Our liquid chromatography autosampler needs a vial transport: a unit that fetches a vial from the tray, holds it under the needle and puts it back.
Service will exchange it as one spare. Positions below are from the middle of the unit's front face, at its bottom edge.

1. Volume 3,000 a year, at a factory cost of 350 euros or less.
2. Serve the existing tray: ten staggered rows of ten places, 17.3 mm pitch, rows 15 mm apart. The nearest row is 20 mm in front; the field's middle is 28 mm to the left.
3. Hold the vial upright at the needle, 115 mm right and 95 mm in front. The needle comes from above in a 3 mm guide. A rest under the vial takes its thrust.
4. Handle vials of 12 × 32 mm, and of 22 mm diameter in other trays, up to 25 g. Lift them at least 40 mm.
5. Return a vial to within 0.5 mm. Bring any vial to the needle within 12 s.
6. When parked, fit a bay 290 mm wide, 180 high and 250 deep. Mass 2 kg at most.
7. Sit on two 6 mm pegs, 65.5 mm left and 59 right, and an M4 stud 116 right and 145 up.
8. Read the tray's code: two groups of three marks at 6.8 mm pitch, 97.7 and 32.8 mm left, 21 up.
9. Run on 24 V, with 5 V for sensors, and 20 W in all. Drivers and position counters are in the instrument, behind one 64-way ribbon (2 × 32, 2.54 mm).
10. Work from 4 to 40 °C in damp air.
11. Survive a hand leaning on the moving parts with 60 N.
12. Whatever touches the vials must come off by hand within a minute, without screws or adjustment, and be recognised by the instrument.
13. We machine, mould, press and assemble. Our suppliers cover sheet work, casting, sintering, printing, metal moulding, heat treatment, circuits and catalogue parts.

## Design

**What the tray and needle demand**

The places span 164 mm across and 135 mm in depth, from 20 to 155 mm in front of the unit. The needle stands outside the tray, on the right. From the leftmost vial to the needle is 225 mm.

The load is small: 25 g is 0.25 N. The hard cases are the 0.5 mm return, the narrow bay and the 60 N hand.

**Reaching past the ends of the frame**

| Layout | At the brief's limits | Result |
|---|---|---|
| Three straight axes | 225 mm of sideways travel leaves 65 mm of the bay for carriage and walls; a 135 mm ram is also needed | Rejected |
| Two-joint arm from a fixed post | 190 mm from the front face's middle to the far corner; 0.5 mm there is 0.15° | Rejected: lash counts too much |
| Slide, lift and short swinging arm | 149 mm of travel and a 74.8 mm radius | Chosen |

The swinging arm can point left or right, so the slide needs only about twice the radius. With its 330° of swing it reaches 156.8 mm forward, 1.8 mm past the farthest row. Where the arm lies fully sideways, a strip 0.6 mm wide in mid field is out of reach; no vial stands there.

**Two rods that must not fight**

Ball rails would guide well, but the cost aim favours 5 mm ground rods and bronze bushes. The upper rod carries the carriage on two bushes 81 mm apart. The lower rod only stops it swinging.

A third round bush would need both rods exactly in line. With 0.1 mm of error near a stop, I estimate 40 N of side load, still to be tested, against a 5.9 N drive. So the lower rod runs in an upright slot, free by 1 mm up and down and with 0.2 mm of play across. The arm's weight keeps one flank in contact.

The carriage, arm and vial weigh about 5.8 N. At mid span the upper rod sags 5.8 × 250³ / (48 × 200,000 × 30.7) = 0.31 mm. This repeats at every pass, so it can be taught.

A 60 N hand at the swing axis also puts 60 × 102 / 109.5 = 56 N sideways on the rod. Together that is 82 N. Even with no upward help from the lower rod, 82 × 250 / 4 / 12.3 gives 417 MPa. A hand at the fingers, 177 mm ahead, makes it 97 N sideways, 114 N together and 580 MPa, so both X rods are hardened 420 (yield above 1,000 MPa).

The lift has a 5 mm rod with two bushes and a 4 mm key rod. The key shoe floats toward the main rod, and a 5 N spring plunger removes its side play.

**Four small motors**

All four axes use the same 35 mm can-stack stepper, 20 mN·m running, with a kit encoder. One motor type serves the cost aim better than four geared servos.

| Axis | Drive | Available | Needed |
|---|---|---|---|
| X | 12:14 belt, 12.7 mm lead screw | 20 × 1.17 × 0.93 × 2π × 0.55 / 12.7 = 5.9 N | About 1.3 N friction + 0.6 N at 1 m/s² |
| Z | 12:24 belt, 6.35 mm lead screw | 18 N rated | 3.3 N weight + about 3.5 N friction |
| Swing | 12:30 belt, two gear stages, 19.9:1 | 20 × 19.9 × 0.93³ = 320 mN·m | 64 mN·m drag + about 3 to accelerate |
| Grip | 12:20 belt, sun and three planets | 23 mN·m at the fingers | 2.4 N of hold for a 0.25 N vial |

A long X belt straight from the motor would give similar force, but one full step would be 24 / 48 = 0.5 mm. The screw makes it 0.23 mm.

Flanged 3 × 7 × 3 bearings carry both screws. The hollow swing spindle runs in two thin bearings 9.8 mm apart. Its gears have 0.06 mm of backlash per mesh, which would be 0.4 mm at the vial. A wave washer drags on the hub, and the controller approaches every place from one side, so the teeth stay on one flank. The drag exceeds the grip motor's 35 mN·m holding torque, so gripping does not turn the arm.

**A gripper with a hole through it**

The needle must pass through the gripper's centre. A hollow sun gear turns on a tube of 4 mm bore, and three planets turn cranked fingers around it. With 6 mm cranks, the fingers open to 25.4 mm between their caps.

At a 12 mm vial each finger presses with 7.7 / 5.8 = 1.33 N. Three fingers at a friction of 0.6 hold 2.4 N.

A motor on the swinging arm would add about 90 g and bring wires across the joint. Mine stands above the hub, and its shaft drives down through the spindle. The price is that it must turn along with every swing.

The gripper arm twists onto two unequal bayonet hooks through 46°. A spring-loaded wedge holds it on its stops. The pinch is only 0.05 mm, so the cover's seat is milled to ±0.02 mm and the ring's groove turned to ±0.01 mm.

**Materials and processes at 3,000 a year**

| Pieces | Material | Process | What it asks of the shape |
|---|---|---|---|
| Hood, base, strip, plates | 304 | Laser and brake; no stamping dies to repay | 1 or 1.5 mm sheet, bend radius equal to thickness |
| Carriage, lift arm, deck, gripper housing | PBT-GF30, which keeps its size in damp better than nylon | Moulded; critical seats machined | 0.6° draft, stock at bores |
| X rods, Z rod, key rod | 420 | Turned, hardened, ground; the upright rods' knurls are rolled before hardening | Plain cylinder, clip grooves or a spigot |
| Pulleys, slot bush, retainers | Acetal | Moulded | Teeth along the pull |
| Swing idler | Sintered steel | Pressed, reamed | One level for each gear |
| Planets | PA6 | Moulded | Flatted press bore |
| Fingers | 420 | Metal injection moulded, hardened | One parting plane through shaft, crank and pin |
| Finger caps | Silicone | Pressed | Bore stretched onto the finger, wall of about 0.4 mm |

The idler is steel because its pinion carries 320 / 16 = 20 N. That is 20 / (3 × 0.5 × 0.3) = 44 MPa at the tooth root, too much for acetal in long use.

**Wires that follow the carriage**

The ribbon ends at a board on the back wall. Flat polyimide cables, 0.08 mm thick, roll along that wall and beside the lift to boards on the carriage and arm. No wire crosses the swing joint. Six reflective sensors read the tray, three find home positions and one identifies the gripper.

**Assembly and service**

The frame is spot-welded before any plastic goes in. Gripper, lift and carriage are built as separate groups. The carriage enters from the front, and the X rods pass through from the side. Each nut is tightened only when its screw stands in both bearings.

To change the gripper, swing it sideways, press the button and twist. The swing motor holds the hub; with power off, a pin through the arm's wall does.

**Check against the brief**

| Target | Verdict |
|---|---|
| 350 euros | Not costed; quotes for all pieces must be added up before release. Plain rods, one motor type and moulded parts serve it |
| 100 places and needle | Met for reach. Picking to be tested: 4.2 mm caps opened to 13.5 mm would clear a neighbouring vial by only 0.35 mm, less than the 0.5 mm allowed in position. So the caps measure 3.6 mm as stretched on the finger and open to 13.7 mm, which leaves (17.3 − 12 − 3.6) / 2 = 0.85 mm on either side of each finger: 0.5 mm for position and 0.34 mm for 3.2° of lash on the 6 mm crank. Nothing is left for the vials' play in the tray, which must still be measured; any play asks for thinner fingers or a closer position |
| 3 mm needle guide | To be tested with the position: the 4 mm bore leaves 0.5 mm all round |
| Vials to 22 mm, 25 g | Met on opening, 25.4 mm; friction to be tested |
| 40 mm lift | Met: 45 mm |
| 0.5 mm return | To be tested, once the play of bushes, nuts and bearings is added up |
| 12 s | To be tested: about 9 s at full speed, before ramps |
| Bay | Met: about 261 × 161 × 225 mm over screws, motors and top of lift |
| 2 kg | Met by estimate: 1.7 kg |
| Pegs, stud, tray code, ribbon | Met: notches 65.5 mm left and 59 right, slot 116 right and 145 up, and sensor windows at 6.8 mm pitch match, and the 150 mm board has room for the header's 32 × 2.54 = 81 mm. One nut and the ribbon free the unit as a spare |
| 24 V, 20 W | Voltage met; power to be tested with holding currents. The 5 V side takes 5 × 0.3 = 1.5 W; the windings' loss must be worked out against the other 18.5 W |
| 4 to 40 °C, damp | To be tested; there are no seals, and the sintered idler, bare in the model, needs rust protection |
| 60 N hand | Missed at the fingers: I estimate 100 MPa in the bayonet hooks at 25 N, so 60 N would break them. Their ring must be metal injection moulded and hardened, to bear 100 × 60 / 25 = 240 MPa; the cover's ledges and the hub's screws and bearings have to be worked out for 60 N, and the pinch anew, as steel gives less. At the swing axis to be tested; there the Z rod sees 70 N × 49 mm / 12.3 = 280 MPa, and soft 303 would yield at about 240 MPa. A hand at the fingers, 174 mm ahead of the rod instead of 99, makes it 280 × 174 / 99 = 490 MPa. So the rod is hardened 420, like the X rods, which yields only above 1,000 MPa. A sideways push at the swing axis puts up to 60 × 99 / 23.2 = 256 N on the key rod. At mid span that is 256 × 84.5 / 4 / 6.28 = 860 MPa, so this rod is hardened 420 too; its fork is still to be worked out |
| Gripper change | By hand, without screws; one minute, and a new arm's fit without adjustment, to be tested. A sensor recognises it |

Three more points stay open. There are no brakes, so the arm may sink without power and the fingers may let go: both motors' unpowered torque must be measured, and a brake or spring added if it falls short. The parked gripper stands over the front strip and must swing out before the lift goes right down; the instrument's control must enforce this. The fingers hold by friction only, so the vial must stand on its rest before the needle strikes.

The model below still has the plastic ring. I will not release it before the ring is changed and the cover, the hub, the key rod's fork and the pinch are worked out for 60 N.

design.py (build123d, millimetres) builds the pieces and their assembly, and ends with product, the parts list, where each made piece names the folder of its shop programs. Its other words: bodies: what moves as one, the first standing still; joins: how the copies of a body hold; joints: a tree, each at 0 in the pose drawn; after: joints that move first; stops: copies that meet at the end of a range; couples: gears, screws, belts and cables; springs: their two ends; cables: drawn only; order: each copy with the way it comes from, and how far; show: about six seconds of the product at work; part_of: the larger machine; yearly: how many are made in a year; spec: the ratings, loads, sizes and flows of such a product; drives: what moves each axis; tools: tool points with their payload; unit: two parts of one bought reducer or screw; tolerances: datums, sizes and fits that matter, by piece. Part 1 of 4:

FILE: design.py
"""Vial transport of a chromatography autosampler: X slide, Z lift, theta swing and a three-finger gripper."""
import math

from build123d import *


CUT = Mode.SUBTRACT
DRAFT, SHUT_OFF, LEAD_IN = 0.6, 3.5, 0.3       # SHUT_OFF: the lean of edges along which the mould's halves shut on each other
PRESS, LIGHT, RUN = 0.04, 0.02, 0.15           # interference in plastic and on a thin pin; play of a moulded journal
SMALL_PILOT, LARGE_PILOT = 1.75, 2.3           # for thread-forming screws 2.2 and 2.9
SMALL_CLEAR, STRIP_CLEAR, LARGE_CLEAR, SETTING_CLEAR = 2.4, 2.9, 3.4, 3.6
CLINCH_HOLE, M3_HOLE = 4.2, 3.2

# Frame
SHEET, BRACKET = 1.0, 1.5                      # each is bent at a radius of its own thickness
HALF_W, FRAME_H, HOOD_DEPTH, BACK_Y = 128, 146, 88, 76
INSIDE, CEILING, BEND = HALF_W - SHEET, FRAME_H - SHEET, 2 * SHEET
FLOOR_Z, LEG_X = 16, -114
FLANGE_END, FLANGE_Z, TAB_Z, RETURN = 125, 153, 157, 6
TAB_END, RETURN_END, STUD_X = -103, 85, 116
WINDOW = (-41, 25, 14.5, 55)
CORNER_X, CORNER_Y, CORNER_Z = 94, 35, 128     # the open corner at the rear right
TOP_HOLES = [(116, 14), (106, 20), (115, 26.5)]
NOTCH_XS, NOTCH_W, NOTCH_H = (-65.5, 59), 13, 8.3
LIP_TAB = (4.5, 8.5)
STRIP_TOP, STRIP_TAB_XS, STRIP_TAB_W, STRIP_FOLD = 50, (-66, -9, 43, 94), 7, (18.5, 40.5)
STRIP_NICK = 105.5
STRIP_SCREW = (16, 36)
BACK_SLOT = (-112, -83, 122.4, 127.2)
FLEX_SLOT_AT, FLEX_SLOT = (-107, 30.5), (17, 7)
BLOCK_XS, BLOCK_W, BLOCK_H, BLOCK_FRONT = (-97.7, -32.8), 21.4, 7, -0.3
SENSOR_Z, SENSOR_PITCH, PEG_Z, PEG_D, TAIL = 21, 6.8, 9.7, 2.2, 6.3
PEG_HOLE, STAKED_HEAD = 2.4, (3, 0.5)
BLOCK_PEG, BOARD_SLOT = -15, 3.1
SENSOR_H, SENSOR_GAP = 1.7, 1                  # QRE1113GR, and the distance at which it is rated

# Guides
ROD_D, ROD_Y, UPPER_ROD_Z = 5, 20, 133.5
LOWER_ROD_Z = 24
RETAINER_H, RETAINER_ARM, RETAINER_FIN = 5, 13, 7.8
RETAINER_HEEL, RETAINER_PEG, RETAINER_HOLE, RETAINER_HEAD = 6, 2.85, 3, (4, 0.5)
ROD_OVER, ROD_END_PLAY, ROD_HOLE, ROD_GRIP, ROD_GRIP_L = 2.2, 0.25, 5.8, 0.06, 2.8
UPRIGHT_ROD_L, KNURL_L, SPIGOT_L, SPIGOT_STEP, SPIGOT_PRESS = 91, 3.5, 3, 1, 0.03
BUSH_D, BUSH_L, BOSS_R = 8, 8, 5.6
SLOT_PLAY, SLOT_FLOAT, SLOT_WALL, SLOT_BUSH_L, SLOT_SINK = 0.2, 1, 1.1, 8, 0.5   # the lower rod floats so far up and down in its slot bush
HOOK_W, HOOK_T, HOOK_BARB, HOOK_NOSE, HOOK_ROOM = 1.8, 0.95, 0.5, 1.5, 0.2   # of the slot bush
Z_ROD = (50, 17)
KEY_ROD, KEY_ROD_D, KEY_PLAY, KEY_H = (34.6, 34.3), 4, 0.05, 3
SHOE_WAIST, SHOE_D, SHOE_ENDS, SHOE_FLOAT, FORK_TIP = 5.6, 6.4, (4, 1), 0.3, 1.6   # its ends below and above the fork
PLUNGER_D, PLUNGER_L, PLUNGER_COLLAR, PLUNGER_BALL, PLUNGER_Z = 5, 5, (5.6, 1), 4, 112.2

# Motor (35 mm can-stack, M3 flange holes 42 apart) and encoder; the flange's face is at z = 0, the shaft points down
MOTOR_D, MOTOR_L, EAR_R, EAR_T, EAR_THREAD, PILOT_D = 35, 16.5, 21, 1, 3, 10
SHAFT_D, SHAFT_FLAT, SHAFT_L = 3, 0.5, 9
LEAD_ANGLE, LEAD_COVER, LEAD_COVER_Z, LEAD_COVER_T, CAN_NOTCHES = 30, (44, 72), (4.2, 15), 3.2, (120, 300)
RING_D, RING_LAP, RING_H = 37, 1.2, 4.4
REAR_BOSS, ENCODER_BORE, RING_SPIGOT, CENTRING = (7, 1), 11, 1.2, 0.04   # the motor's rear bearing and the kit's centring bore
ENCODER_R, ENCODER_H, ENCODER_LOBE, ENCODER_EAR = 12.6, 16.6, 24, 12.5
ENCODER_THREAD, ENCODER_SEAM, ENCODER_LAND = 5.5, 1.2, 0.7
ENCODER_LATCHES = [(218, 13.7), (232, 1.5), (244, 1.5)]   # direction and height of the notches in its cover
ENCODER_Z = MOTOR_L - RING_LAP + RING_H

# Belts (2 mm pitch) and gears
PITCH, BELT_W, BELT_BACK, TOOTH_H, CORD = 2, 3, 0.63, 0.75, 0.254
BELT_AT, PULLEY_FLANGE, PULLEY_FACE = 5.2, 0.8, 4
MOTOR_TEETH, X_TEETH, Z_TEETH, THETA_TEETH, SUN_PULLEY_TEETH, TENSION_TEETH = 12, 14, 24, 30, 20, 14
X_BELT, Z_BELT, THETA_BELT, GRIP_BELT = 63, 58, 46, 91
MODULE, PINION, IDLER, HUB_TEETH, SUN, PLANET = 0.5, 17, 36, 64, 18, 16
BACKLASH, THETA_BACKLASH = 0.05, 0.03          # off each tooth, on moulded centres and on machined ones

# Lead screws and their flanged bearings
SCREW_D, SCREW_PITCH, X_STARTS, Z_STARTS, JOURNAL, SEAT_D = 6.35, 1.27, 10, 5, 3, 4
BEARING_D, BEARING_W, BEARING_LIP = 7, 3, 0.8
CLIP, ROD_CLIP, CLIP_T = (2.3, 6), (3.2, 7), 0.6   # DIN 6799: groove and outside; thickness
NUT_D, NUT_L, NUT_FLANGE, NUT_EARS, ACCESS_D = 9.5, 10.5, 2, 7.7, 4.6
X_SCREW, X_LEFT, X_RIGHT, X_BELT_X, X_BELT_SLOPE = (52, 139), -121.7, 64, -118, -21
Z_SCREW, Z_BELT_SLOPE, Z_FACE = (51, 31), 22, 121.5
HOUSING_X, HOUSING_Y, HOUSING_Z, HOUSING_SHELF = -112, 44, 101, 116
HOUSING_SCREWS, HOUSING_PEG = [(52, 108.5), (69, 108.5)], (64, 126)
HOUSING_FILLET, ANVIL_D = 0.9, 5
END_BLOCK_EARS, END_BLOCK_T = 13.5, 4

# Carriage
UPRIGHT_X, UPRIGHT_Y, UPRIGHT_Z = (27.3, 75.2), (6, 42), (29, 120.5)
CHANNEL_X, CHANNEL_Z, CHANNEL_BACK = (30.6, 64.6), (32.5, 117), 40
COLUMN_X, COLUMN_BACK, EAR_TOP = (67, 72.8), 27, 142
WING_X, WING_Y, WING_TOP, WING_KNEE, WING_FOOT, WING_BOSS = 116.5, 17.5, 127.3, 105, 48, 98
LOWER_TAB, FLEX_TAB, TAB_T = (42, 59), (96, 113), 2
FLEX_CLAMP = (5.6, 8, 0.7)                                          # reach, height and wall
BELT_WAY = (40.8, 26, 124.5)                                        # its floor in x, and where it begins in y and z
FOOT_X, FOOT_END, HOLDER_X, HOLDER_BACK = 21.5, 34.3, (37.5, 42), 64
Z_BRACKET_Y, Z_BRACKET_SCREWS = 24.2, [(81, 110), (105, 110)]
Z_HOME, Z_HOME_WINDOW = (60, 78), 8
CARRIAGE_FILLET, CHANNEL_FILLET = 1.2, 1                            # the channel's lets the slider reach both shelves

# Lifting arm
HUB = (41, -82)
ARM_Z, ARM_FLOOR, ARM_WALL, ARM_TOP = 105, 1.8, 1.8, 124.5
SLIDER_X, SLIDER_Y, SLIDER_Z = (33, 64), (9.5, 39), (76.5, 116)
NUT_FLOOR, KEY_WALL = (81.5, 86), 38
ARM_FILLET, SEAT_FILLET = 0.9, 0.6                                  # the smaller round the floors on which board and nut lie
STEP_X, STEP_DEPTH = 57, 3                                          # of the slider's back wall above the Z home foil
CRADLE = [(21.3, -79, 10), (21.3, -84, 10), (26.5, -106, 6), (51.5, -106), (53.5, -104.3), (58.3, -104.3), (60.8, -84, 10),
          (68, -30, 10), (68, -18, 10), (SLIDER_X[1], 3), (SLIDER_X[1], SLIDER_Y[0] + ARM_WALL), (SLIDER_X[0], SLIDER_Y[0] + ARM_WALL), (SLIDER_X[0], 2), (28.3, -18, 10)]
SLIDER = [(SLIDER_X[0], SLIDER_Y[0]), (SLIDER_X[1], SLIDER_Y[0]), (SLIDER_X[1], SLIDER_Y[1]), (KEY_WALL, SLIDER_Y[1]), (KEY_WALL, 29.5), (SLIDER_X[0], 26)]
DECK_Z, DECK_T, DECK_END = 119.5, 1.8, 0.5
DECK_SCREWS, PLATE_SCREWS = [(30.3, -100.6), (30.8, -38.5)], [(61.2, -43.2), (38.2, -2.6)]
DOWELS, DOWEL_D, DOWEL_L, DOWEL_OUT, DOWEL_FIT = [(46.5, -100.5), (57.4, -68.6)], 2.5, 6, 1.6, 0.01
TRAIN_ANGLE, PIN_D, PIN_L, PIN_Z, PIN_HOLE = 83, 2, 14, 106.3, 1.984   # the hole is drilled 5/64 inch
GUARD, WELL = (10.7, 12), (19.5, 38.4)                              # across and along the line of gears
TONGUE_W, TONGUE = 6, (19.2, 40)                                    # of the theta plate, along the line of gears
BELT_POST, BELT_POST_D, BELT_PEG = (4.9, 48.3), 3.8, (3.9, 1.4)
LOWER_BEARING, LOWER_BEARING_Z = (15, 21, 4), 105.9
UPPER_BEARING, UPPER_BEARING_Z = (10, 15, 3), 116.2
HUB_GEAR_Z, HUB_FACE, HUB_WEB_Z, IDLER_Z, IDLER_FACE = 108.6, 3, 110.2, 111.9, 2.6
HUB_GEAR_FOOT, HUB_HOLES_Z, HUB_SCREW_R, HUB_SCREW_ANGLES = 106.6, 112.1, 4.8, (60, 120, 240, 300)
HUB_KEYS, HUB_KEY_L = [((5, 0), 2.8), ((-5, 0), 2.3)], 2              # place and diameter of each
DRAG_WASHER, DRAG_GROOVE, SERVICE_D, SERVICE_Z = (23, 26), 0.6, 1.6, 107.8
IDLER_BUSH_D, IDLER_BUSH_L = 4, 10
STOP_RADII, STOP_HALF, STOP_H = (12.6, 15.2), 7.5, 1.5
GRIP_MOTOR_TURN, GRIP_ENCODER_TURN = -55, 65
THETA_MOTOR_TURN, THETA_ENCODER_TURN = 68, 260
Z_MOTOR_TURN, Z_ENCODER_TURN = 178, 150                             # both screws can be reached through the hood's window

# Gripper; its x runs from the hub to the fingers, its z from the shell's underside
REACH, PARKED, GRIPPER_Z = 74.8, 84.7, 93.5    # 0.2 under the belt's centres, so that the shortest belt goes on
SHELL_R, SHELL_WALL, SHELL_H, COVER_T, HEAD_X, HEAD_DROP = 14.8, 1.3, 8.2, 1.3, 59.5, 1.6
SHELL_FILLET = 0.6
HUB_RING_R, HUB_RING_T, HUB_RECESS = 14.6, 1.6, (9, 0.6)
HUB_RING_Z = SHELL_H + COVER_T + RUN
COLLAR_R, COLLAR_T, STEM_R, STEM_HALF, ROOT_R, LUG_R, TWIST = 8.5, 1.3, 6, 30, 0.5, 10.5, 46
LUGS = [(0, 22, 1.5), (180, 15, 2.6)]          # direction, half angle and thickness of each
RAMP, SEAT_RADII, PINCH = (1.1, 0.25), (12.6, 14.4), 0.025   # the ramp's length and rise; the pinch, on each face, gives 38 N a hook
PINCH_BANDS = (0.02, 0.01)                     # plus or minus, on the height of the cover's seat and on the width of the ring's groove
TWIST_RISE = 0.03                              # the ramps draw the arm up so far while it is twisted on
COVER_LIP, FRAME_T, FRAME_END, CORNER_R = 4.8, 1.5, 19, 0.8
RING_BOSS = (9.3, 0.85)                        # radius and height of the boss that stiffens the ring
GRIP_BELT_Z, DRIVE_STUB, DRIVE_SEAT_Z = 4.9, 2.5, 2.2
DRIVE_BEARING, DRIVE_LIP, SUN_BEARING, SUN_PRESS = (5, 8, 2), 0.6, (5, 8, 2.5), 0.06
NEEDLE_D, TUBE_L, TUBE_Z = 4, 10, -1.1
GRIP_SHAFT_D, GRIP_SHAFT_END, GRIP_SHAFT_BORE, GRIP_SHAFT_REAM = 4.5, 7, 8.2, SHAFT_D + 0.03
BLADE_T, BLADE_PLAY = 1.6, 0.12                # 2.2 degrees of lash at the fingers
TENSIONER, TENSION_TRAVEL, TENSION_Z, TENSION_SLOT = (40, -4.4), 4.6, 2.7, 2.2   # takes up 0.1 to 1 of belt
TENSION_POST, POST_FOOT, POST_KEY, SLOT_FLOOR = (4, 5.2), (6.6, 0.5), (2.1, 0.8), 1   # width and height of each
SUNK_SCREWS, OPEN_SCREW, COUNTERBORE, HEAD_SINK = [(-3, -10.7), (-3, 10.7)], (55, 0), 2, 1.9
BUTTON_X, BUTTON_W, BUTTON_Z, BUTTON_STROKE, BUTTON_PIN = (15.2, 28), 5.8, (6.4, 10.55), 1.1, 2.2
NOSE_X, NOSE_W, NOSE_CATCH, NOSE_WEDGE, TAKE_UP = 13.3, 3, 0.8, 12, 0.7
SPRING_D, SPRING_WIRE, SPRING_FREE = 5.4, 0.5, 7.9   # 3.3 N as drawn, 2.4 N fully up, 4.5 N when the nose is free
CRANK, CRANK_T, FINGER_D, FINGER_END, FINGER_SHUT = 6, 2.1, 3, -20.8, 14
FINGER_PIVOT, CAP_D, CAP_L, CAP_END, CAP_STRETCH = 2, 3.6, 6.1, 0.7, 0.3   # CAP_D is measured on the finger
CRANK_RADII, FINGER_STOP_D, FINGER_STOP_AT = (2.4, 1.9), 2.2, 3.6
PLANET_ANGLES, PLANET_FACE, PLANET_PRESS, SUN_FLANGE_Z = (180, 60, -60), 1.8, 0.09, 2.4
VIAL_D = 12                                    # 2 ml autosampler vial, 12 x 32

TRAY_BOARD, TRAY_BOARD_AT, TRAY_BOARD_T = (104, 12), (-66, 22.3), 0.8
HOST_BOARD, HOST_BOARD_AT, HOST_BOARD_Y, BOARD_T = (150, 34), (-22, 33), 82, 1.6
HOST_HOLES = [(x, y) for x in (-70, 36) for y in (-7, 7)]
CARRIAGE_BOARD, CARRIAGE_BOARD_AT, CARRIAGE_BOARD_Y = (32, 59), (49.5, 53.5), 46
CARRIAGE_HOLES = [(12, 25), (10, -17)]
ARM_BOARD = [(x, y, 1) for x, y in ((4, 37.5), (4, 19.8), (17.5, 19.8), (17.5, 38.1), (12.4, 38.1), (12.4, 73))]   # its right half, across and along the line of gears
ARM_BOARD_T, ARM_SENSORS, BOARD_PEG, FOIL_PAD = 0.8, [(0, 56), (8, 64)], 1.6, 1
HOST_SOCKETS = {"ribbon": (-17, 0), "x flex": (70, -7), "tray": (70, 9), "x motor": (47, 12), "x encoder": (57, 12)}
CARRIAGE_SOCKETS = {"x flex": (-2, -19), "z flex": (2, 7), "z motor": (-10, 18), "z encoder": (0, 18)}
ARM_SOCKETS = {"z flex": (-2, 68), "grip motor": (14.7, 24.3), "grip encoder": (14.7, 33), "theta motor": (-14.7, 33.5), "theta encoder": (-14.7, 24.8)}
FLEX_CLIP, BOARD_CLIP_X, WALL_CLIP_X, REFLECTOR = (6, 16, 2), 12.5, -10, (3.5, 4, 0.1)
Z_FLEX_X, Z_FLEX_Y, Z_FLEX_W, FLEX_T = 24.2, 1.7, 5.5, 0.08
TRAY_FLEX_X, FLOOR_CLIP_YS = -77, (11, 45)
TRAY_SOCKET, X_HOME = (0, 0), (-41, 0)
PLUG_H = 6.3                                   # JST SH, mated from the top


def polar(radius, angle, about=(0, 0)):
    return about[0] + radius * math.cos(math.radians(angle)), about[1] + radius * math.sin(math.radians(angle))


def moved(points, by):
    return [(p[0] + by[0], p[1] + by[1], *p[2:]) for p in points]


def both_sides(half):
    """Places on the right, and their mirror images in the reverse order."""
    return half + [(-p[0], *p[1:]) for p in half[::-1]]


def on_train(places):
    """Places on the lifting arm, given from the hub: to the right of the line of gears, and along it."""
    return [(*polar(p[0], TRAIN_ANGLE - 90, polar(p[1], TRAIN_ANGLE, HUB)), *p[2:]) for p in places]


def shelf_z(y):
    """Height of the drafted floor of the slider's channel."""
    return CHANNEL_Z[0] - (CHANNEL_BACK - y) * math.tan(math.radians(DRAFT))


def tip_radius(teeth):
    """Outside radius of a belt pulley."""
    return teeth * PITCH / math.tau - CORD


def centres(belt, small, large):
    """Centre distance that a belt of so many teeth gives."""
    free, step = PITCH * (belt - (small + large) / 2), PITCH * (large - small) / math.pi
    return (free + math.sqrt(free**2 - 2 * step**2)) / 4


X_MOTOR = polar(centres(X_BELT, MOTOR_TEETH, X_TEETH), X_BELT_SLOPE, X_SCREW)
X_FACE = X_BELT_X + BELT_AT
Z_MOTOR = polar(centres(Z_BELT, MOTOR_TEETH, Z_TEETH), Z_BELT_SLOPE, Z_SCREW)
PULLEY_END = BELT_AT + PULLEY_FACE / 2
Z_CLIP = Z_FACE + PULLEY_END + PULLEY_FLANGE
KEY_ANGLE = math.degrees(math.atan2(KEY_ROD[1] - Z_ROD[1], KEY_ROD[0] - Z_ROD[0]))
ROD_GROOVE = ROD_OVER - ROD_END_PLAY - CLIP_T - 0.05
Z_NUT_SCREWS = [(Z_SCREW[0] + side * NUT_EARS, Z_SCREW[1]) for side in (-1, 1)]
TOP_BORES = [(Z_ROD, ROD_D + LIGHT), (KEY_ROD, KEY_ROD_D + LIGHT), (Z_SCREW, BEARING_D - PRESS)]
BOTTOM_BORES = [(Z_ROD, ROD_D - SPIGOT_STEP - SPIGOT_PRESS), (KEY_ROD, KEY_ROD_D - SPIGOT_STEP - SPIGOT_PRESS), (Z_SCREW, BEARING_D - PRESS)]
UPPER_SEATS = [(UPRIGHT_X[0], 1), (WING_X, -1)]   # the mouth of each in x, and the way in
FOOT_SHOULDER, HOOK_CATCH = FOOT_X + SLOT_SINK + SLOT_BUSH_L, FOOT_END + HOOK_ROOM - FOOT_X - SLOT_SINK
PLUNGER_X = KEY_WALL + 0.04
BLOCK_BACK = BLOCK_FRONT + SENSOR_GAP + SENSOR_H
FLAG_Y = BLOCK_BACK + TRAY_BOARD_T + SENSOR_H + SENSOR_GAP + 0.3
TRAY_FLEX_Y = BLOCK_BACK + TRAY_BOARD_T + 1
FLEX_TAB_X, FLEX_TAB_Y = Z_FLEX_X - Z_FLEX_W / 2 - 0.1, ROD_Y - TAB_T
STEP_Z = NUT_FLOOR[0] + ARM_WALL
STEP = [(SLIDER_X[1], SLIDER_Y[1] - STEP_DEPTH), (STEP_X, SLIDER_Y[1] - STEP_DEPTH), (STEP_X - STEP_DEPTH, SLIDER_Y[1])]
RETAINER_PEGS = [(RETAINER_ARM, 0), (-RETAINER_HEEL, 0)]
HUB_SCREWS = [polar(HUB_SCREW_R, a) for a in HUB_SCREW_ANGLES]
HOOK_LAND, SEAT_Z = SHELL_H + PINCH, HUB_RING_Z + PINCH
SUN_BEARING_Z = GRIP_BELT_Z - SUN_BEARING[2] / 2
Z_LOWER_LIP, Z_UPPER_LIP = CHANNEL_Z[0] - 0.05, UPRIGHT_Z[1] - 0.07
IDLER_AT = polar(MODULE * (HUB_TEETH + PINION) / 2, TRAIN_ANGLE, HUB)
THETA_PULLEY_AT = polar(MODULE * (IDLER + PINION) / 2, TRAIN_ANGLE, IDLER_AT)
THETA_MOTOR = polar(centres(THETA_BELT, MOTOR_TEETH, THETA_TEETH), TRAIN_ANGLE, THETA_PULLEY_AT)
DECK_TOP = DECK_Z + DECK_T
THETA_FACE = DECK_TOP + SHEET
ARM_BOARD_Z, THETA_BELT_Z, RING_TOP = ARM_Z + ARM_FLOOR, THETA_FACE - BELT_AT, GRIPPER_Z + HUB_RING_Z + HUB_RING_T
GEAR_PINS = [(IDLER_AT, HUB_GEAR_Z - 0.3), (THETA_PULLEY_AT, IDLER_Z - 0.4)]
DOWEL_Z = DECK_Z + DOWEL_OUT - DOWEL_L
DOWEL_FLOOR = DOWEL_Z - 0.5
FOILS = [polar(math.hypot(x, y), math.degrees(math.atan2(y, x)) + TRAIN_ANGLE - 90 - PARKED) for x, y in ARM_SENSORS]
FINGER_TURNS = [a + 180 + FINGER_SHUT for a in PLANET_ANGLES]
PLANET_R = MODULE * (SUN + PLANET) / 2
PLANETS = [polar(PLANET_R, a, (REACH, 0)) for a in PLANET_ANGLES]
HEAD_FLOOR = SHELL_WALL - HEAD_DROP
CRANK_TOP, PLANET_Z = -HEAD_DROP - 0.1, HEAD_FLOOR + 0.1
FINGER_CLIP_Z = PLANET_Z + PLANET_FACE
IDLER_FOOT, THETA_FLANGE_Z = HUB_GEAR_Z - 0.2, IDLER_Z + IDLER_FACE + 0.2
DECK_PIN_SEATS = [(IDLER_AT, IDLER_FOOT + IDLER_BUSH_L + 0.1), (THETA_PULLEY_AT, DECK_Z)]
X_FLEX_Z = CARRIAGE_BOARD_AT[1] + CARRIAGE_SOCKETS["x flex"][1]
BUTTON_AT = (sum(BUTTON_X) / 2, 0)
GRIP_SHAFT_TOP, GRIP_SHAFT_STEP = DECK_Z - 0.2 - GRIPPER_Z, HUB_RING_Z
GRIP_FLANGE_Z = GRIP_BELT_Z + PULLEY_FACE / 2 - 0.2
X_THREAD_START = X_BELT_X + PULLEY_FACE / 2 - X_LEFT
TRAY_HOLE, TRAY_SLOT = [(x + BLOCK_PEG - TRAY_BOARD_AT[0], SENSOR_Z - TRAY_BOARD_AT[1]) for x in BLOCK_XS]
X_RANGE = (RETAINER_H - INSIDE - FOOT_X, INSIDE - RETAINER_H - WING_X)
Z_RANGE = (CHANNEL_Z[0] - SLIDER_Z[0], CHANNEL_Z[1] - SLIDER_Z[1])
THETA_RANGE, GRIP_RANGE = (-325, 5), (0, 160)


# Sketches and features

def plane(axis, at):
    """Sketch plane across an axis; its coordinates are the two other axes in the order x, y, z."""
    return {"x": Plane.YZ.offset(at), "y": Plane.XZ.offset(-at), "z": Plane.XY.offset(at)}[axis]


def outline(corners):
    """A face from corners (u, v) or (u, v, radius)."""
    spots, ends = [Vector(c[0], c[1]) for c in corners], []
    for k, corner in enumerate(corners):
        here = spots[k]
        if len(corner) == 2:
            ends.append((here, None, here))
            continue
        back, on = (spots[k - 1] - here).normalized(), (spots[(k + 1) % len(spots)] - here).normalized()
        half = math.acos(back.dot(on)) / 2
        run = corner[2] / math.tan(half)
        ends.append((here + back * run, here + (back + on).normalized() * corner[2] * (1 / math.sin(half) - 1), here + on * run))
    edges = []
    for (start, middle, end), (following, _, _) in zip(ends, ends[1:] + ends[:1]):
        if middle is not None:
            edges.append(Edge.make_three_point_arc(start, middle, end))
        if (following - end).length > 1e-6:
            edges.append(Edge.make_line(end, following))
    return Face(Wire(edges))


def rect(u0, u1, v0, v1, radius=0):
    return [(u, v, radius) if radius else (u, v) for u, v in ((u0, v0), (u1, v0), (u1, v1), (u0, v1))]


def about(centre, width, height, radius=0):
    return moved(rect(-width / 2, width / 2, -height / 2, height / 2, radius), centre)


def slot(centre, length, width, angle=0):
    """An oblong with round ends, its overall length along the angle."""
    return [(*polar(side * width / 2, angle + 90, polar(end * length / 2, angle, centre)), width / 2) for end, side in ((-1, -1), (1, -1), (1, 1), (-1, 1))]


def disc(centre, diameter):
    return Face(Wire.make_circle(diameter / 2, Plane((*centre, 0))))


def sector(inner, outer, start, end):
    arcs = [Edge.make_three_point_arc(*(polar(r, a) for a in (start, (start + end) / 2, end))) for r in (inner, outer)]
    return Face(Wire([*arcs, *(Edge.make_line(polar(inner, a), polar(outer, a)) for a in (start, end))]))


def flatted(diameter, flat, centre=(0, 0)):
    """A round with one flat on its +x side."""
    x = diameter / 2 - flat
    y = math.sqrt(diameter**2 / 4 - x**2)
    a, b, c = moved([(x, y), (-diameter / 2, 0), (x, -y)], centre)
    return Face(Wire([Edge.make_three_point_arc(a, b, c), Edge.make_line(c, a)]))


def inset(corners, by):
    """An anticlockwise outline, moved inward."""
    out = []
    for before, here, after in zip(corners[-1:] + corners[:-1], corners, corners[1:] + corners[:1]):
        a, b = (Vector(p[1] - q[1], q[0] - p[0]).normalized() for p, q in ((before, here), (here, after)))
        shift = (a + b) * (by / (1 + a.dot(b)))
        out.append((here[0] + shift.X, here[1] + shift.Y, *(r - by for r in here[2:])))
    return out


def folded(path, t):
    """Section of a sheet that lies to the left of a path with square bends."""
    normals = [Vector(p[1] - q[1], q[0] - p[0]).normalized() for p, q in zip(path, path[1:])]
    near, far = [path[0]], [(path[0][0] + normals[0].X * t, path[0][1] + normals[0].Y * t)]
    for corner, a, b in zip(path[1:], normals, normals[1:]):
        left = a.cross(b).Z > 0
        near.append((*corner, 2 * t if left else t))
        far.append((corner[0] + (a + b).X * t, corner[1] + (a + b).Y * t, t if left else 2 * t))
    return near + [path[-1], (path[-1][0] + normals[-1].X * t, path[-1][1] + normals[-1].Y * t)] + far[::-1]


def prism(sketch, axis, start, end, draft=0):
    """A sketch drawn along an axis; with draft it narrows toward the end."""
    face = plane(axis, start) * (sketch if isinstance(sketch, Face) else outline(sketch))
    way = Vector(*(float(axis == a) for a in "xyz")) * (end - start)
    if not draft:
        return Solid.extrude(face, way)
    face = face if face.normal_at().dot(way) > 0 else Face(Wire([e.reversed() for e in face.outer_wire().order_edges()[::-1]]))
    return Solid.extrude_taper(face if face.normal_at().dot(way) > 0 else -face, way, draft)


def pad(sketch, axis, start, end, draft=0):
    add(prism(sketch, axis, start, end, draft))


def pocket(sketch, axis, start, end, draft=0):
    add(prism(sketch, axis, start, end, draft), mode=CUT)


def room(sketch, axis, start, end, radius, draft=DRAFT):
    """The hollow of a moulding: a drafted prism with all its edges rounded but those of its mouth."""
    hollow, mouth = prism(sketch, axis, start, end, draft), plane(axis, start)
    return hollow.fillet(radius, [edge for edge in hollow.edges() if not mouth.contains(edge.center(), 1e-4)])


def core_out(sketch, axis, start, end, radius, draft=DRAFT):
    add(room(sketch, axis, start, end, radius, draft), mode=CUT)


def round_roots(piece, radius, *points):
    """Fillets the inside corners that run through these points."""
    fillet([min(piece.edges(), key=lambda e: e.distance_to(p)) for p in points], radius)


def drafted_sector(inner, outer, middle, half, start, end):
    """A sector about z that narrows on all four sides toward the end."""
    by = abs(end - start) * math.tan(math.radians(DRAFT))
    less = half - math.degrees(by / inner)
    ends = Pos(0, 0, start) * sector(inner, outer, middle - half, middle + half), Pos(0, 0, end) * sector(inner + by, outer - by, middle - less, middle + less)
    return Solid.make_loft([face.outer_wire() for face in ends], ruled=True)


def barrel(centre, diameter, axis, start, end, draft=0):
    """A cylinder, or with draft a cone that narrows toward the end."""
    origin = plane(axis, start).from_local_coords(centre)
    base = Plane(origin, z_dir=[math.copysign(axis == a, end - start) for a in "xyz"])
    length = abs(end - start)
    if draft:
        return Solid.make_cone(diameter / 2, diameter / 2 - length * math.tan(math.radians(draft)), length, base)
    return Solid.make_cylinder(diameter / 2, length, base)


def bosses(places, diameter, axis, start, end, draft=0):
    add([barrel(p, diameter, axis, start, end, draft) for p in places])


def holes(places, diameter, axis, start, end, draft=0):
    add([barrel(p, diameter, axis, start, end, draft) for p in places], mode=CUT)


def pilots(places, diameter, axis, start, end):
    """Deep holes for thread-forming screws, drafted about their size."""
    holes(places, diameter + abs(end - start) * math.tan(math.radians(DRAFT)), axis, start, end, DRAFT)


def seat(centre, diameter, axis, start, end, lead=LEAD_IN):
    """A bore with a lead-in chamfer at its mouth."""
    holes([centre], diameter, axis, start, end)
    holes([centre], diameter + 2 * lead, axis, start, start + math.copysign(lead, end - start), 45)


def flatted_seat(diameter, start, end):
    """A bore along z for a flatted shaft, with a lead-in at its mouth."""
    pocket(flatted(diameter, SHAFT_FLAT), "z", start, end)
    pocket(flatted(diameter + 2 * LEAD_IN, SHAFT_FLAT), "z", start, start + math.copysign(LEAD_IN, end - start), 45)


def turned(profile):
    """Revolves a half section (radius, z) about z."""
    revolve(Plane.XZ * outline(profile), Axis.Z)


def gear(teeth, backlash=BACKLASH):
    """Involute spur gear, 20 degrees, with a tooth on +x."""
    pitch = MODULE * teeth / 2
    base, tip, root = pitch * math.cos(math.radians(20)), pitch + MODULE, pitch - 1.25 * MODULE

    def involute(r):
        angle = math.acos(min(base / r, 1))
        return math.tan(angle) - angle

    def half(r):
        return math.degrees((math.pi * MODULE - 2 * backlash) / (4 * pitch) + involute(pitch) - involute(r))

    edges, step = [], 360 / teeth
    for k in range(teeth):
        a = k * step
        rising, falling = ([polar(r, a + side * half(r)) for r in (root, pitch, tip)] for side in (-1, 1))
        edges += [Edge.make_three_point_arc(*rising), Edge.make_line(rising[2], falling[2]), Edge.make_three_point_arc(*falling[::-1]),
                  Edge.make_line(falling[0], polar(root, a + step - half(root)))]
    return Face(Wire(edges))


def toothed(teeth):
    """Rim of a belt pulley with round grooves."""
    r, step, edges = tip_radius(teeth), 360 / teeth, []
    half = math.degrees(0.62 / r)
    for k in range(teeth):
        a = k * step
        edges += [Edge.make_three_point_arc(polar(r, a - half), polar(r - TOOTH_H, a), polar(r, a + half)),
                  Edge.make_three_point_arc(polar(r, a + half), polar(r, a + step / 2), polar(r, a + step - half))]
    return Face(Wire(edges))


def runs(wheels):
    """The straight runs round wheels (centre, radius) that are listed anticlockwise: each with its two wheels and the direction in which it faces."""
    return [((a, r), (b, s), math.degrees(math.atan2(b[1] - a[1], b[0] - a[0]) - math.acos((r - s) / math.dist(a, b))))
            for (a, r), (b, s) in zip(wheels, wheels[1:] + wheels[:1])]


def wrapped(wheels):
    """Outline round wheels."""
    sides, edges = runs(wheels), []
    for ((a, r), (b, s), out), (_, _, on) in zip(sides, sides[1:] + sides[:1]):
        edges += [Edge.make_line(polar(r, out, a), polar(s, out, b)), Edge.make_three_point_arc(*(polar(s, out + f * ((on - out) % 360), b) for f in (0, 0.5, 1)))]
    return Face(Wire(edges))


def two_lobes(r0, r1, span):
    """Outline round a circle at the origin and another at span along x."""
    return wrapped([((0, 0), r0), ((span, 0), r1)])


def eared(radius, ear, span):
    """A diamond flange: a round middle and an ear at each end of x."""
    a = math.degrees(math.acos((radius - ear) / span))
    arcs = [[polar(ear, t, (span, 0)) for t in (-a, 0, a)], [polar(radius, t) for t in (a, 90, 180 - a)]]
    arcs += [[(-x, -y) for x, y in arc] for arc in arcs]
    return Face(Wire([e for arc, on in zip(arcs, arcs[1:] + arcs[:1]) for e in (Edge.make_three_point_arc(*arc), Edge.make_line(arc[2], on[0]))]))


def groove(clip, start):
    """For an E-clip on the z axis."""
    pocket(disc((0, 0), clip[1]) - disc((0, 0), clip[0]), "z", start, start + CLIP_T + 0.05)


def board_holes(places, centre):
    """Where the holes of a board that faces the rear lie in x and z."""
    return [(centre[0] - x, centre[1] + y) for x, y in places]


def lip_pegs():
    return [(x + side * SENSOR_PITCH / 2, PEG_Z) for x in BLOCK_XS for side in (-1, 1)]


# Frame

def make_hood():
    with BuildPart() as hood:
        step = FLOOR_Z - SHEET
        pad(folded([(HALF_W, 0), (HALF_W, FRAME_H), (-HALF_W, FRAME_H), (-HALF_W, step), (LEG_X - SHEET, step), (LEG_X - SHEET, 0)], SHEET), "y", 0, HOOD_DEPTH)
        # front flange with its hooked tab and its rolled rim
        root, relief = 3.2, FLANGE_Z - 2.8
        pocket(rect(0, root, FRAME_H - 3, FRAME_H), "x", -HALF_W, HALF_W)
        pad(folded([(0, relief), (0, CEILING), (root, CEILING)], SHEET), "x", -FLANGE_END, FLANGE_END)
        pad(folded([(RETURN, TAB_Z), (0, TAB_Z), (0, relief)], SHEET), "x", -FLANGE_END, TAB_END)
        pad(folded([(BEND, FLANGE_Z), (0, FLANGE_Z), (0, relief)], SHEET), "x", TAB_END + 2, RETURN_END)   # ends with its radius
        pad([(RETURN_END + 1.2, relief), (FLANGE_END, relief), (FLANGE_END, FLANGE_Z - 0.6, 2), (RETURN_END + 1.2, FLANGE_Z - 0.6)], "y", 0, SHEET)
        # slot for the stud of the sampling unit
        pocket(about((STUD_X, CEILING), 4.5, 11, 1.5), "y", 0, SHEET)
        pocket(about((STUD_X, 0), 7.5, 11, 1), "z", CEILING, CEILING + BEND + 0.3)
        pocket(rect(*WINDOW, 3), "z", CEILING, FRAME_H)
        pocket(rect(CORNER_X, HALF_W + 5, CORNER_Y, HOOD_DEPTH + 5, 3), "z", CORNER_Z, FRAME_H)
        holes([(side * x, y) for x, y in TOP_HOLES for side in (-1, 1)], 3.6, "z", CEILING, FRAME_H)
        holes([(X_RIGHT + BEARING_LIP + END_BLOCK_T / 2, X_SCREW[0] + side * END_BLOCK_EARS) for side in (-1, 1)], SETTING_CLEAR, "z", CEILING, FRAME_H)
        # side walls
        for z, way in ((UPPER_ROD_Z, -1), (LOWER_ROD_Z, 1)):   # the rods pass clear of the sheet
            holes([(ROD_Y, z)], ROD_HOLE, "x", -HALF_W, HALF_W)
            holes([(ROD_Y + way * peg, z) for peg, _ in RETAINER_PEGS], RETAINER_HOLE, "x", -HALF_W, HALF_W)
        holes([STRIP_SCREW], STRIP_CLEAR, "x", -HALF_W, HALF_W)
        holes([*HOUSING_SCREWS, HOUSING_PEG], SETTING_CLEAR, "x", -HALF_W, -INSIDE)
        holes([X_SCREW], ANVIL_D, "x", -HALF_W, -INSIDE)   # an anvil backs the bearing's inner ring through this while the X screw is pressed in
        pocket(rect(0, SHEET, LIP_TAB[0] - 0.2, LIP_TAB[1] + 0.2), "x", -HALF_W, HALF_W)
    return hood.part


def make_base():
    left, right, rear = LEG_X + BEND, INSIDE - BEND, BACK_Y + SHEET
    with BuildPart() as base:
        fold = FLOOR_Z - BEND
        pad(folded([(SHEET, 0), (SHEET, FLOOR_Z - SHEET), (rear, FLOOR_Z - SHEET), (rear, CEILING - 0.3)], SHEET), "x", left, right)
        pad(rect(LEG_X + 0.2, INSIDE - 0.2, 0, fold - 0.3), "y", 0, SHEET)
        pad(rect(LEG_X - SHEET, HALF_W, *LIP_TAB), "y", 0, SHEET)
        pad(rect(-right, left, FLOOR_Z + 2.5, CEILING - 0.3), "y", BACK_Y, rear)
        # flanges that are spot-welded to the hood
        pad(folded([(INSIDE, 2), (INSIDE, FLOOR_Z), (LEG_X, FLOOR_Z), (LEG_X, 2)], SHEET), "y", 12, BACK_Y - 12)
        pad(folded([(-INSIDE, HOOD_DEPTH), (-INSIDE, BACK_Y), (INSIDE, BACK_Y), (INSIDE, HOOD_DEPTH)], SHEET), "z", FLOOR_Z + 14, FRAME_H - 3)
        roof = (X_FACE + 14, CORNER_X - 4)
        pocket(rect(roof[0] - 1.2, roof[1] + 1.2, CEILING - 3.5, CEILING), "y", BACK_Y, rear)
        pad(folded([(HOOD_DEPTH, CEILING), (BACK_Y, CEILING), (BACK_Y, CEILING - 3.5)], SHEET), "x", *roof)
        pocket(rect(CORNER_X, HALF_W + 5, CORNER_Z, FRAME_H + 5, 3), "y", BACK_Y, HOOD_DEPTH)
        # lip: V notches that locate the unit, slots for the strip, openings for the sensor blocks
        for x in NOTCH_XS:
            pocket(moved([(-NOTCH_W / 2, 0), (NOTCH_W / 2, 0), (2, 5), (2, NOTCH_H, 1), (-2, NOTCH_H, 1), (-2, 5)], (x, 0)), "y", 0, SHEET)
        for x in STRIP_TAB_XS:
            pocket(about((x, 0), STRIP_TAB_W + 0.4, 2 * BEND + 1), "z", fold - 0.3, FLOOR_Z)
        for x in BLOCK_XS:
            pocket(rect(x - BLOCK_W / 2 - 4.5, x + BLOCK_W / 2, 0, 9), "z", fold - 0.3, FLOOR_Z)
        holes(lip_pegs(), PEG_HOLE, "y", 0, SHEET)
        # back wall
        pocket(rect(*BACK_SLOT), "y", BACK_Y, rear)
        pocket(rect(X_BELT_X - 3, X_BELT_X + 3, 122, 137.5, 1), "y", BACK_Y, rear)
        pocket(slot(FLEX_SLOT_AT, *FLEX_SLOT, 90), "y", BACK_Y, rear)
        holes(board_holes(HOST_HOLES, HOST_BOARD_AT), CLINCH_HOLE, "y", BACK_Y, rear)
    return base.part

def make_front_strip():
    foot, low = FLOOR_Z + 0.1, FLOOR_Z - BEND - 0.2
    with BuildPart() as strip:
        pad(rect(BEND - INSIDE, INSIDE - BEND, foot, STRIP_TOP), "y", 0, SHEET)
        pad(rect(0.2 - INSIDE, INSIDE - 0.2, STRIP_FOLD[1] + 1.2, STRIP_TOP), "y", 0, SHEET)
        pad(folded([(-INSIDE, STRIP_SCREW[0] + 6), (-INSIDE, 0), (INSIDE, 0), (INSIDE, STRIP_SCREW[0] + 6)], SHEET), "z", *STRIP_FOLD)
        pocket(rect(10, 30, 0, STRIP_SCREW[1] - 5, 1), "x", -INSIDE, INSIDE)
        pocket(rect(ROD_Y - 1, 30, 0, LOWER_ROD_Z + RETAINER_FIN + 0.4), "x", -INSIDE, INSIDE)
        holes([STRIP_SCREW], CLINCH_HOLE, "x", -INSIDE, INSIDE)
        for x in STRIP_TAB_XS:
            pad(rect(x - STRIP_TAB_W / 2, x + STRIP_TAB_W / 2, low, foot), "y", 0, SHEET)
        pocket(about((STRIP_NICK, foot), 1.5, 3), "y", 0, SHEET)
        for x in BLOCK_XS:
            # the sill under each sensor block belongs to the strip instead of the lip
            pad(rect(x - BLOCK_W / 2 - 4.3, x + BLOCK_W / 2 - 0.2, low, foot), "y", 0, SHEET)
            pocket(rect(x - 17.7, x + 12.3, SENSOR_Z - BLOCK_H / 2 - 0.3, SENSOR_Z + 4.6, 0.6), "y", 0, SHEET)
    return strip.part


def make_sensor_block(tail=0):
    """Its origin lies in the lip's face, under the middle window. Both blocks are heat-staked in one jig, which holds them by their pockets;
    the pegs swell and fill their holes. With a tail they are as moulded."""
    pegs = [(side * SENSOR_PITCH / 2, PEG_Z) for side in (-1, 1)]
    windows = [(k * SENSOR_PITCH, SENSOR_Z) for k in (-1, 0, 1)]
    with BuildPart() as block:
        pad(about((0, SENSOR_Z), BLOCK_W, BLOCK_H), "y", BLOCK_BACK, BLOCK_FRONT, DRAFT)
        pad(about((-(BLOCK_W + TAIL) / 2 + 0.1, SENSOR_Z), TAIL + 0.2, 2.8), "y", BLOCK_BACK, SHEET + 0.3)
        pad([(-7, PEG_Z - 3.5, 2), (7, PEG_Z - 3.5, 2), (7, SENSOR_Z - 3), (-7, SENSOR_Z - 3)], "y", BLOCK_BACK, SHEET)
        bosses(pegs, PEG_D if tail else PEG_HOLE, "y", SHEET, -tail)
        if not tail:
            bosses(pegs, STAKED_HEAD[0], "y", 0, -STAKED_HEAD[1])
        bosses([(BLOCK_PEG, SENSOR_Z)], BOARD_PEG, "y", BLOCK_BACK, BLOCK_BACK + TRAY_BOARD_T)
        for window in windows:
            pocket(about(window, 5.4, 4.4), "y", BLOCK_BACK, BLOCK_BACK - SENSOR_H - 0.15)
            pocket(about(window, 3.2, 3.2), "y", BLOCK_BACK, BLOCK_FRONT)
    return block.part


def make_x_rod():
    """The retainers grip it; its clips stand outside the side walls."""
    length = 2 * (HALF_W + ROD_OVER)
    with BuildPart() as rod:
        Cylinder(ROD_D / 2, length, align=(Align.CENTER, Align.CENTER, Align.MIN))
        chamfer(rod.edges().filter_by(GeomType.CIRCLE), 0.4)
        for start in (ROD_GROOVE, length - ROD_GROOVE - CLIP_T - 0.05):
            groove(ROD_CLIP, start)
    return rod.part


def make_upright_rod(diameter):
    """It slips through the upper shelf until its spigot is pressed home in the lower one; the knurl that grips at its upper end is drawn plain"""
    r, spigot = diameter / 2, (diameter - SPIGOT_STEP) / 2
    with BuildPart() as rod:
        turned([(0, 0), (spigot - 0.4, 0), (spigot, 0.4), (spigot, SPIGOT_L), (r - 0.15, SPIGOT_L), (r, SPIGOT_L + 0.15), (r, UPRIGHT_ROD_L - 0.4), (r - 0.4, UPRIGHT_ROD_L), (0, UPRIGHT_ROD_L)])
    return rod.part


def make_z_rod():
    return make_upright_rod(ROD_D)


def make_key_rod():
    return make_upright_rod(KEY_ROD_D)


def make_rod_retainer(tail=0):
    """Grips the rod and stops the carriage. Its two pegs locate it in the side wall; they are heat-staked, and swell to fill their holes. With a tail they are as moulded."""
    plate, r, grip = 2, ROD_D / 2, (ROD_D - ROD_GRIP) / 2
    with BuildPart() as retainer:
        pad(wrapped([((0, 0), 6.4), ((RETAINER_ARM, 0), 2.6)]), "z", 0, plate)
        pad(wrapped([((0, 0), 6), ((-RETAINER_HEEL, 0), 2.4)]), "z", 0, plate)
        pad(both_sides([(RETAINER_FIN - SHEET, 0), (RETAINER_FIN, SHEET), (RETAINER_FIN, plate)]), "x", -0.5, 0.5)   # its corners clear the hood's bend
        turned([(0, plate), (6.2, plate), (4.6, RETAINER_H), (0, RETAINER_H)])
        pad([(4, plate), (RETAINER_ARM, plate), (4, RETAINER_H - 0.4)], "y", -0.6, 0.6)
        bore = [(0, 0), (r + LEAD_IN, 0), (grip, 0.5), (grip, 0.5 + ROD_GRIP_L), (r + LEAD_IN, RETAINER_H), (0, RETAINER_H)]
        revolve(Plane.XZ * outline(bore), Axis.Z, mode=CUT)
        bosses(RETAINER_PEGS, RETAINER_PEG if tail else RETAINER_HOLE, "z", 0, -SHEET - tail)
        if tail:
            bosses(RETAINER_PEGS, RETAINER_PEG, "z", -SHEET - tail, -SHEET - tail - LEAD_IN, 45)
        else:
            bosses(RETAINER_PEGS, RETAINER_HEAD[0], "z", -SHEET, -SHEET - RETAINER_HEAD[1])
    return retainer.part


def make_x_drive_housing():
    wall, rear, top, lip = 2, BACK_Y - 0.3, FRAME_H - BEND - 0.1, X_LEFT - BEARING_LIP
    with BuildPart() as housing:
        pad(rect(HOUSING_Y, rear, HOUSING_Z, top, 1.5), "x", -INSIDE, HOUSING_X, DRAFT)
        # belt room, open to the inside, the top and the rear
        core_out(rect(HOUSING_Y + wall, rear + 5, HOUSING_SHELF + wall, top + 5), "x", HOUSING_X, wall - INSIDE, HOUSING_FILLET)
        pocket([(HOUSING_X, 124), (HOUSING_X, top), (X_BELT_X - 2, top), (X_BELT_X - 2, 133)], "y", HOUSING_Y, HOUSING_Y + 2 * wall)
        bosses([X_SCREW], 9.7, "x", wall - INSIDE, lip)
        seat(X_SCREW, BEARING_D - PRESS, "x", lip, wall - INSIDE, 0.2)
        holes([X_SCREW], ANVIL_D, "x", -INSIDE, lip)
        # the lower half is cored from the wall's side
        core_out(rect(HOUSING_Y + wall, rear - wall, HOUSING_Z + wall, HOUSING_SHELF), "x", -INSIDE, HOUSING_X - wall, HOUSING_FILLET)
        bosses(HOUSING_SCREWS, 6, "x", HOUSING_X - wall, -INSIDE, DRAFT)
        pilots(HOUSING_SCREWS, LARGE_PILOT, "x", -INSIDE, HOUSING_X - wall - 1)
        bosses([HOUSING_PEG], 3, "x", -INSIDE, -HALF_W)
    return housing.part


def make_end_block():
    """Carries the right end of the X screw, whose axis is its x. The nut is set on the mounted screw through its two holes."""
    top, half = CEILING - X_SCREW[1], END_BLOCK_T / 2
    ears = [(0, side * END_BLOCK_EARS) for side in (-1, 1)]
    with BuildPart() as block:
        pad(about((0, 0), END_BLOCK_T + 0.4, 2 * END_BLOCK_EARS), "z", top, -5.4, DRAFT)
        bosses(ears, 6.6, "z", top, -4.4, DRAFT)
        pilots(ears, LARGE_PILOT, "z", top, -3.2)
        holes([(0, 0)], 9, "x", -half - 1, -half)
        seat((0, 0), BEARING_D - PRESS, "x", -half, half + 1, 0.2)
        holes([(side * NUT_EARS, 0) for side in (-1, 1)], ACCESS_D, "x", -half - 1, half + 1)
    return block.part


def make_x_motor_bracket():
    """The motor slides in its slots to tension the belt."""
    rear, (y, z) = BACK_Y + SHEET, X_MOTOR
    with BuildPart() as bracket:
        pad(folded([(X_FACE - BRACKET, y + 9), (X_FACE - BRACKET, rear), (X_FACE + 16, rear)], BRACKET), "z", z - EAR_R - 6, z - 1)
        pad([(rear + 2 * BRACKET + 0.5, z - 1), (y + 9, z - 1), (y + 9, z + EAR_R + 5.5, 4), (y - 8, z + EAR_R + 5.5, 4), (rear + 2 * BRACKET + 0.5, z + 6)], "x", X_FACE - BRACKET, X_FACE)
        pocket(slot(X_MOTOR, PILOT_D + 3.4, PILOT_D + 0.4, X_BELT_SLOPE), "x", X_FACE - BRACKET, X_FACE)
        for side in (-1, 1):
            pocket(slot((y, z + side * EAR_R), LARGE_CLEAR + 3, LARGE_CLEAR, X_BELT_SLOPE), "x", X_FACE - BRACKET, X_FACE)
    return bracket.part


# Carriage

def rod_boss(x0, x1, z, stem):
    """A boss round an X rod, drafted both ways from the rod's middle; its flat side lies stem above the rod."""
    crown = z - math.copysign(BOSS_R, stem)
    waist = BOSS_R - 0.01
    shape = prism([(ROD_Y - BOSS_R, z + stem), (ROD_Y - BOSS_R, crown, waist), (ROD_Y + BOSS_R, crown, waist), (ROD_Y + BOSS_R, z + stem)], "x", x0 - 1, x1 + 1)
    face = rect(x0, x1, *sorted((z + stem, crown + crown - z)))
    return [shape & prism(face, "y", ROD_Y, ROD_Y + way * (BOSS_R + 1), DRAFT) for way in (-1, 1)]


def belt_way():
    """The relief in the X nut's plate through which the Z belt passes its pulley's flange, 1.8 wide for a belt of 1.4."""
    return rect(BELT_WAY[1], X_SCREW[0] - 11, BELT_WAY[2], CEILING)


def rod_slot(centre, wall=0):
    """The upright slot round the lower rod, or an outline that lies a wall outside it."""
    width = ROD_D + SLOT_PLAY + 2 * wall
    return slot(centre, width + 2 * SLOT_FLOAT, width, 90)


def foot_room():
    """The slot bush's seat with its lead-in, and behind the shoulder the way for the hooks and the rod."""
    centre, wall = (ROD_Y, LOWER_ROD_Z), SLOT_WALL + LIGHT / 2
    sides, ends = (prism(sketch, "x", FOOT_SHOULDER, FOOT_END + 1, DRAFT) for sketch in (rod_slot(centre, wall), about(centre, 2 * BOSS_R, BUSH_D)))
    return [prism(rod_slot(centre, wall + LEAD_IN), "x", FOOT_X, FOOT_X + LEAD_IN, 45), prism(rod_slot(centre, wall), "x", FOOT_X, FOOT_SHOULDER), sides & ends]


def make_carriage(drilled=True):
    """As moulded, the shelves of its upright have no bores, and the bosses on the upper rod are only cored. Their two seats are reamed in line."""
    (left, right), (front, rear), (bottom, top) = UPRIGHT_X, UPRIGHT_Y, UPRIGHT_Z
    taper = CHANNEL_Z[0] - shelf_z(front)
    posts = board_holes(CARRIAGE_HOLES, CARRIAGE_BOARD_AT)
    with BuildPart() as carriage:
        # upright, drafted both ways from the rods' plane
        section = [(left, bottom), (right, bottom), (right, top), (CHANNEL_X[0], top), (CHANNEL_X[0], EAR_TOP, 1), (left, EAR_TOP, 1)]
        pad(section, "y", ROD_Y, front, DRAFT)
        pad(section, "y", ROD_Y, COLUMN_BACK, DRAFT)
        pad(rect(left + 0.1, COLUMN_X[0] - 0.2, bottom + 0.1, top - 0.1), "y", COLUMN_BACK, rear, DRAFT)
        # wing, with ribs behind it
        pad([(right - 1, WING_FOOT - 1.4), (WING_X, WING_KNEE), (WING_X, WING_TOP), (right - 1, WING_TOP)], "y", ROD_Y, WING_Y, DRAFT)
        field = [(right - 1, WING_TOP - 2.3), (WING_X - 2.8, WING_TOP - 2.3), (WING_X - 2.8, WING_KNEE + 1.1), (right - 1, WING_FOOT + 3.7)]
        pad([(right - 1, WING_FOOT + 0.6), (WING_X - 1, WING_KNEE + 0.5), (WING_X - 1, WING_TOP - 0.5), (right - 1, WING_TOP - 0.5), *field], "y", ROD_Y, ROD_Y + 3)
        ribs = [((x0 + x1) / 2, ROD_Y, (z0 + z1) / 2) for (x0, z0), (x1, z1) in zip(field, field[1:])]
        round_roots(carriage, CARRIAGE_FILLET, (right, WING_Y, WING_KNEE), (right, ROD_Y, WING_KNEE), *ribs)
        bosses(Z_BRACKET_SCREWS, 5.2, "y", ROD_Y, Z_BRACKET_Y, DRAFT)
        holes(Z_BRACKET_SCREWS, SMALL_PILOT, "y", Z_BRACKET_Y, WING_Y + 1.1)
        pad(rect(right - 1, WING_BOSS + 1, WING_TOP - 2, UPPER_ROD_Z + 1), "y", ROD_Y + 3, ROD_Y + BOSS_R - 0.4)
        pad(rect(right - 1, WING_X - 1, WING_TOP - 2, WING_TOP), "y", ROD_Y, ROD_Y + 3)   # joins the top rib to the boss all along
        add(rod_boss(WING_BOSS, WING_X, UPPER_ROD_Z, WING_TOP - UPPER_ROD_Z - 0.1))
        add(rod_boss(left + 1, HOLDER_X[1] - 0.5, UPPER_ROD_Z, -BOSS_R))
        stretch = (ROD_D + SLOT_PLAY - BUSH_D) / 2 + SLOT_FLOAT + SLOT_WALL
        add(rod_boss(FOOT_X, FOOT_END, LOWER_ROD_Z - stretch, BOSS_R + 2 * stretch))
        pad(rect(left + 1, left + 5, SENSOR_Z - 1, bottom + 1), "y", ROD_Y, FLAG_Y, DRAFT)   # flag for the X home sensor
        pad(rect(left - 2.6, left + 1, *LOWER_TAB), "y", ROD_Y, FLEX_TAB_Y)
        # the Z flex comes over the upper tab's round top and is clamped on its face
        low, high = FLEX_TAB
        pad([(FLEX_TAB_Y, low), (ROD_Y, low), (ROD_Y, high - 6), (ROD_Y + TAB_T, high - 4), (ROD_Y + TAB_T, high, TAB_T), (FLEX_TAB_Y, high, TAB_T)], "x", FLEX_TAB_X, left + 1)
        # plate for the X nut
        pad(rect(HOLDER_X[0], HOLDER_X[1] + 0.4, top - 2, CEILING - 0.8), "y", ROD_Y, HOLDER_BACK, DRAFT)
        pocket([(rear, top - 3), (HOLDER_BACK + 1, top - 3), (HOLDER_BACK + 1, X_SCREW[1] - 6.5), (rear, top - 0.4)], "x", HOLDER_X[0] - 1, HOLDER_X[1] + 1)
        pocket(rect(X_SCREW[0] - 11, HOLDER_BACK, X_SCREW[1] - 5.5, CEILING), "x", HOLDER_X[1] - 0.1, HOLDER_X[1] + 1)
        pocket(belt_way(), "x", BELT_WAY[0], HOLDER_X[1] + 1)
        holes([X_SCREW], 10.6, "x", HOLDER_X[0] - 1, HOLDER_X[1])
        holes([(X_SCREW[0] + side * NUT_EARS, X_SCREW[1]) for side in (-1, 1)], SMALL_PILOT, "x", HOLDER_X[0] - 1, HOLDER_X[1])
        # the slider's channel, and the ribbed column that is cored from the rear
        core_out(rect(CHANNEL_X[0] - taper, CHANNEL_X[1] + taper, CHANNEL_Z[0] - taper, CHANNEL_Z[1] + taper), "y", front, CHANNEL_BACK, CHANNEL_FILLET)
        core_out(rect(COLUMN_X[0] - 0.1, COLUMN_X[1], bottom + 2.5, top - 2.5), "y", COLUMN_BACK, front + 4.5, CARRIAGE_FILLET)
        pocket(rect(CHANNEL_X[1], right - 3.6, CHANNEL_Z[0], CHANNEL_Z[1]), "y", front, front + 2.2)
        bosses([(CHANNEL_X[1] + 2 + 3.3 * k, front + 2.6) for k in range(2)], 3.3, "z", *CHANNEL_Z)
        # seats
        holes([(ROD_Y, UPPER_ROD_Z)], BUSH_D - 1, "x", left, HOLDER_X[1] + 1, DRAFT)
        holes([(ROD_Y, UPPER_ROD_Z)], BUSH_D - 0.6, "x", WING_X, WING_BOSS - 1, DRAFT)
        add(foot_room(), mode=CUT)
        if drilled:
            for mouth, way in UPPER_SEATS:
                seat((ROD_Y, UPPER_ROD_Z), BUSH_D - PRESS, "x", mouth, mouth + way * (BUSH_L + 0.2))
            for place, d in TOP_BORES:
                seat(place, d, "z", top, CHANNEL_Z[1] - 1, 0.2)
            for place, d in BOTTOM_BORES:
                holes([place], d, "z", bottom - 1, CHANNEL_Z[0] + 1)
            holes(Z_NUT_SCREWS, ACCESS_D, "z", bottom - 1, CHANNEL_Z[0] + 1)   # the nut is set on its screw through these
        # board posts, and the window in which the Z home sensor stands, 1.2 from its foil
        bosses(posts, 5.2, "y", rear, CARRIAGE_BOARD_Y, DRAFT)
        holes(posts, SMALL_PILOT, "y", CHANNEL_BACK - 1, CARRIAGE_BOARD_Y)
        pocket(about(Z_HOME, Z_HOME_WINDOW, Z_HOME_WINDOW), "y", CHANNEL_BACK - 1, rear + 1)
    return carriage.part


def slot_bush_bore(end):
    """Straight where the rod runs, and opening between the hooks as far as end."""
    flare = (end - SLOT_BUSH_L) * math.tan(math.radians(DRAFT))
    return [prism(rod_slot((0, 0)), "z", 0, SLOT_BUSH_L), prism(rod_slot((0, 0), flare), "z", end, SLOT_BUSH_L, DRAFT)]
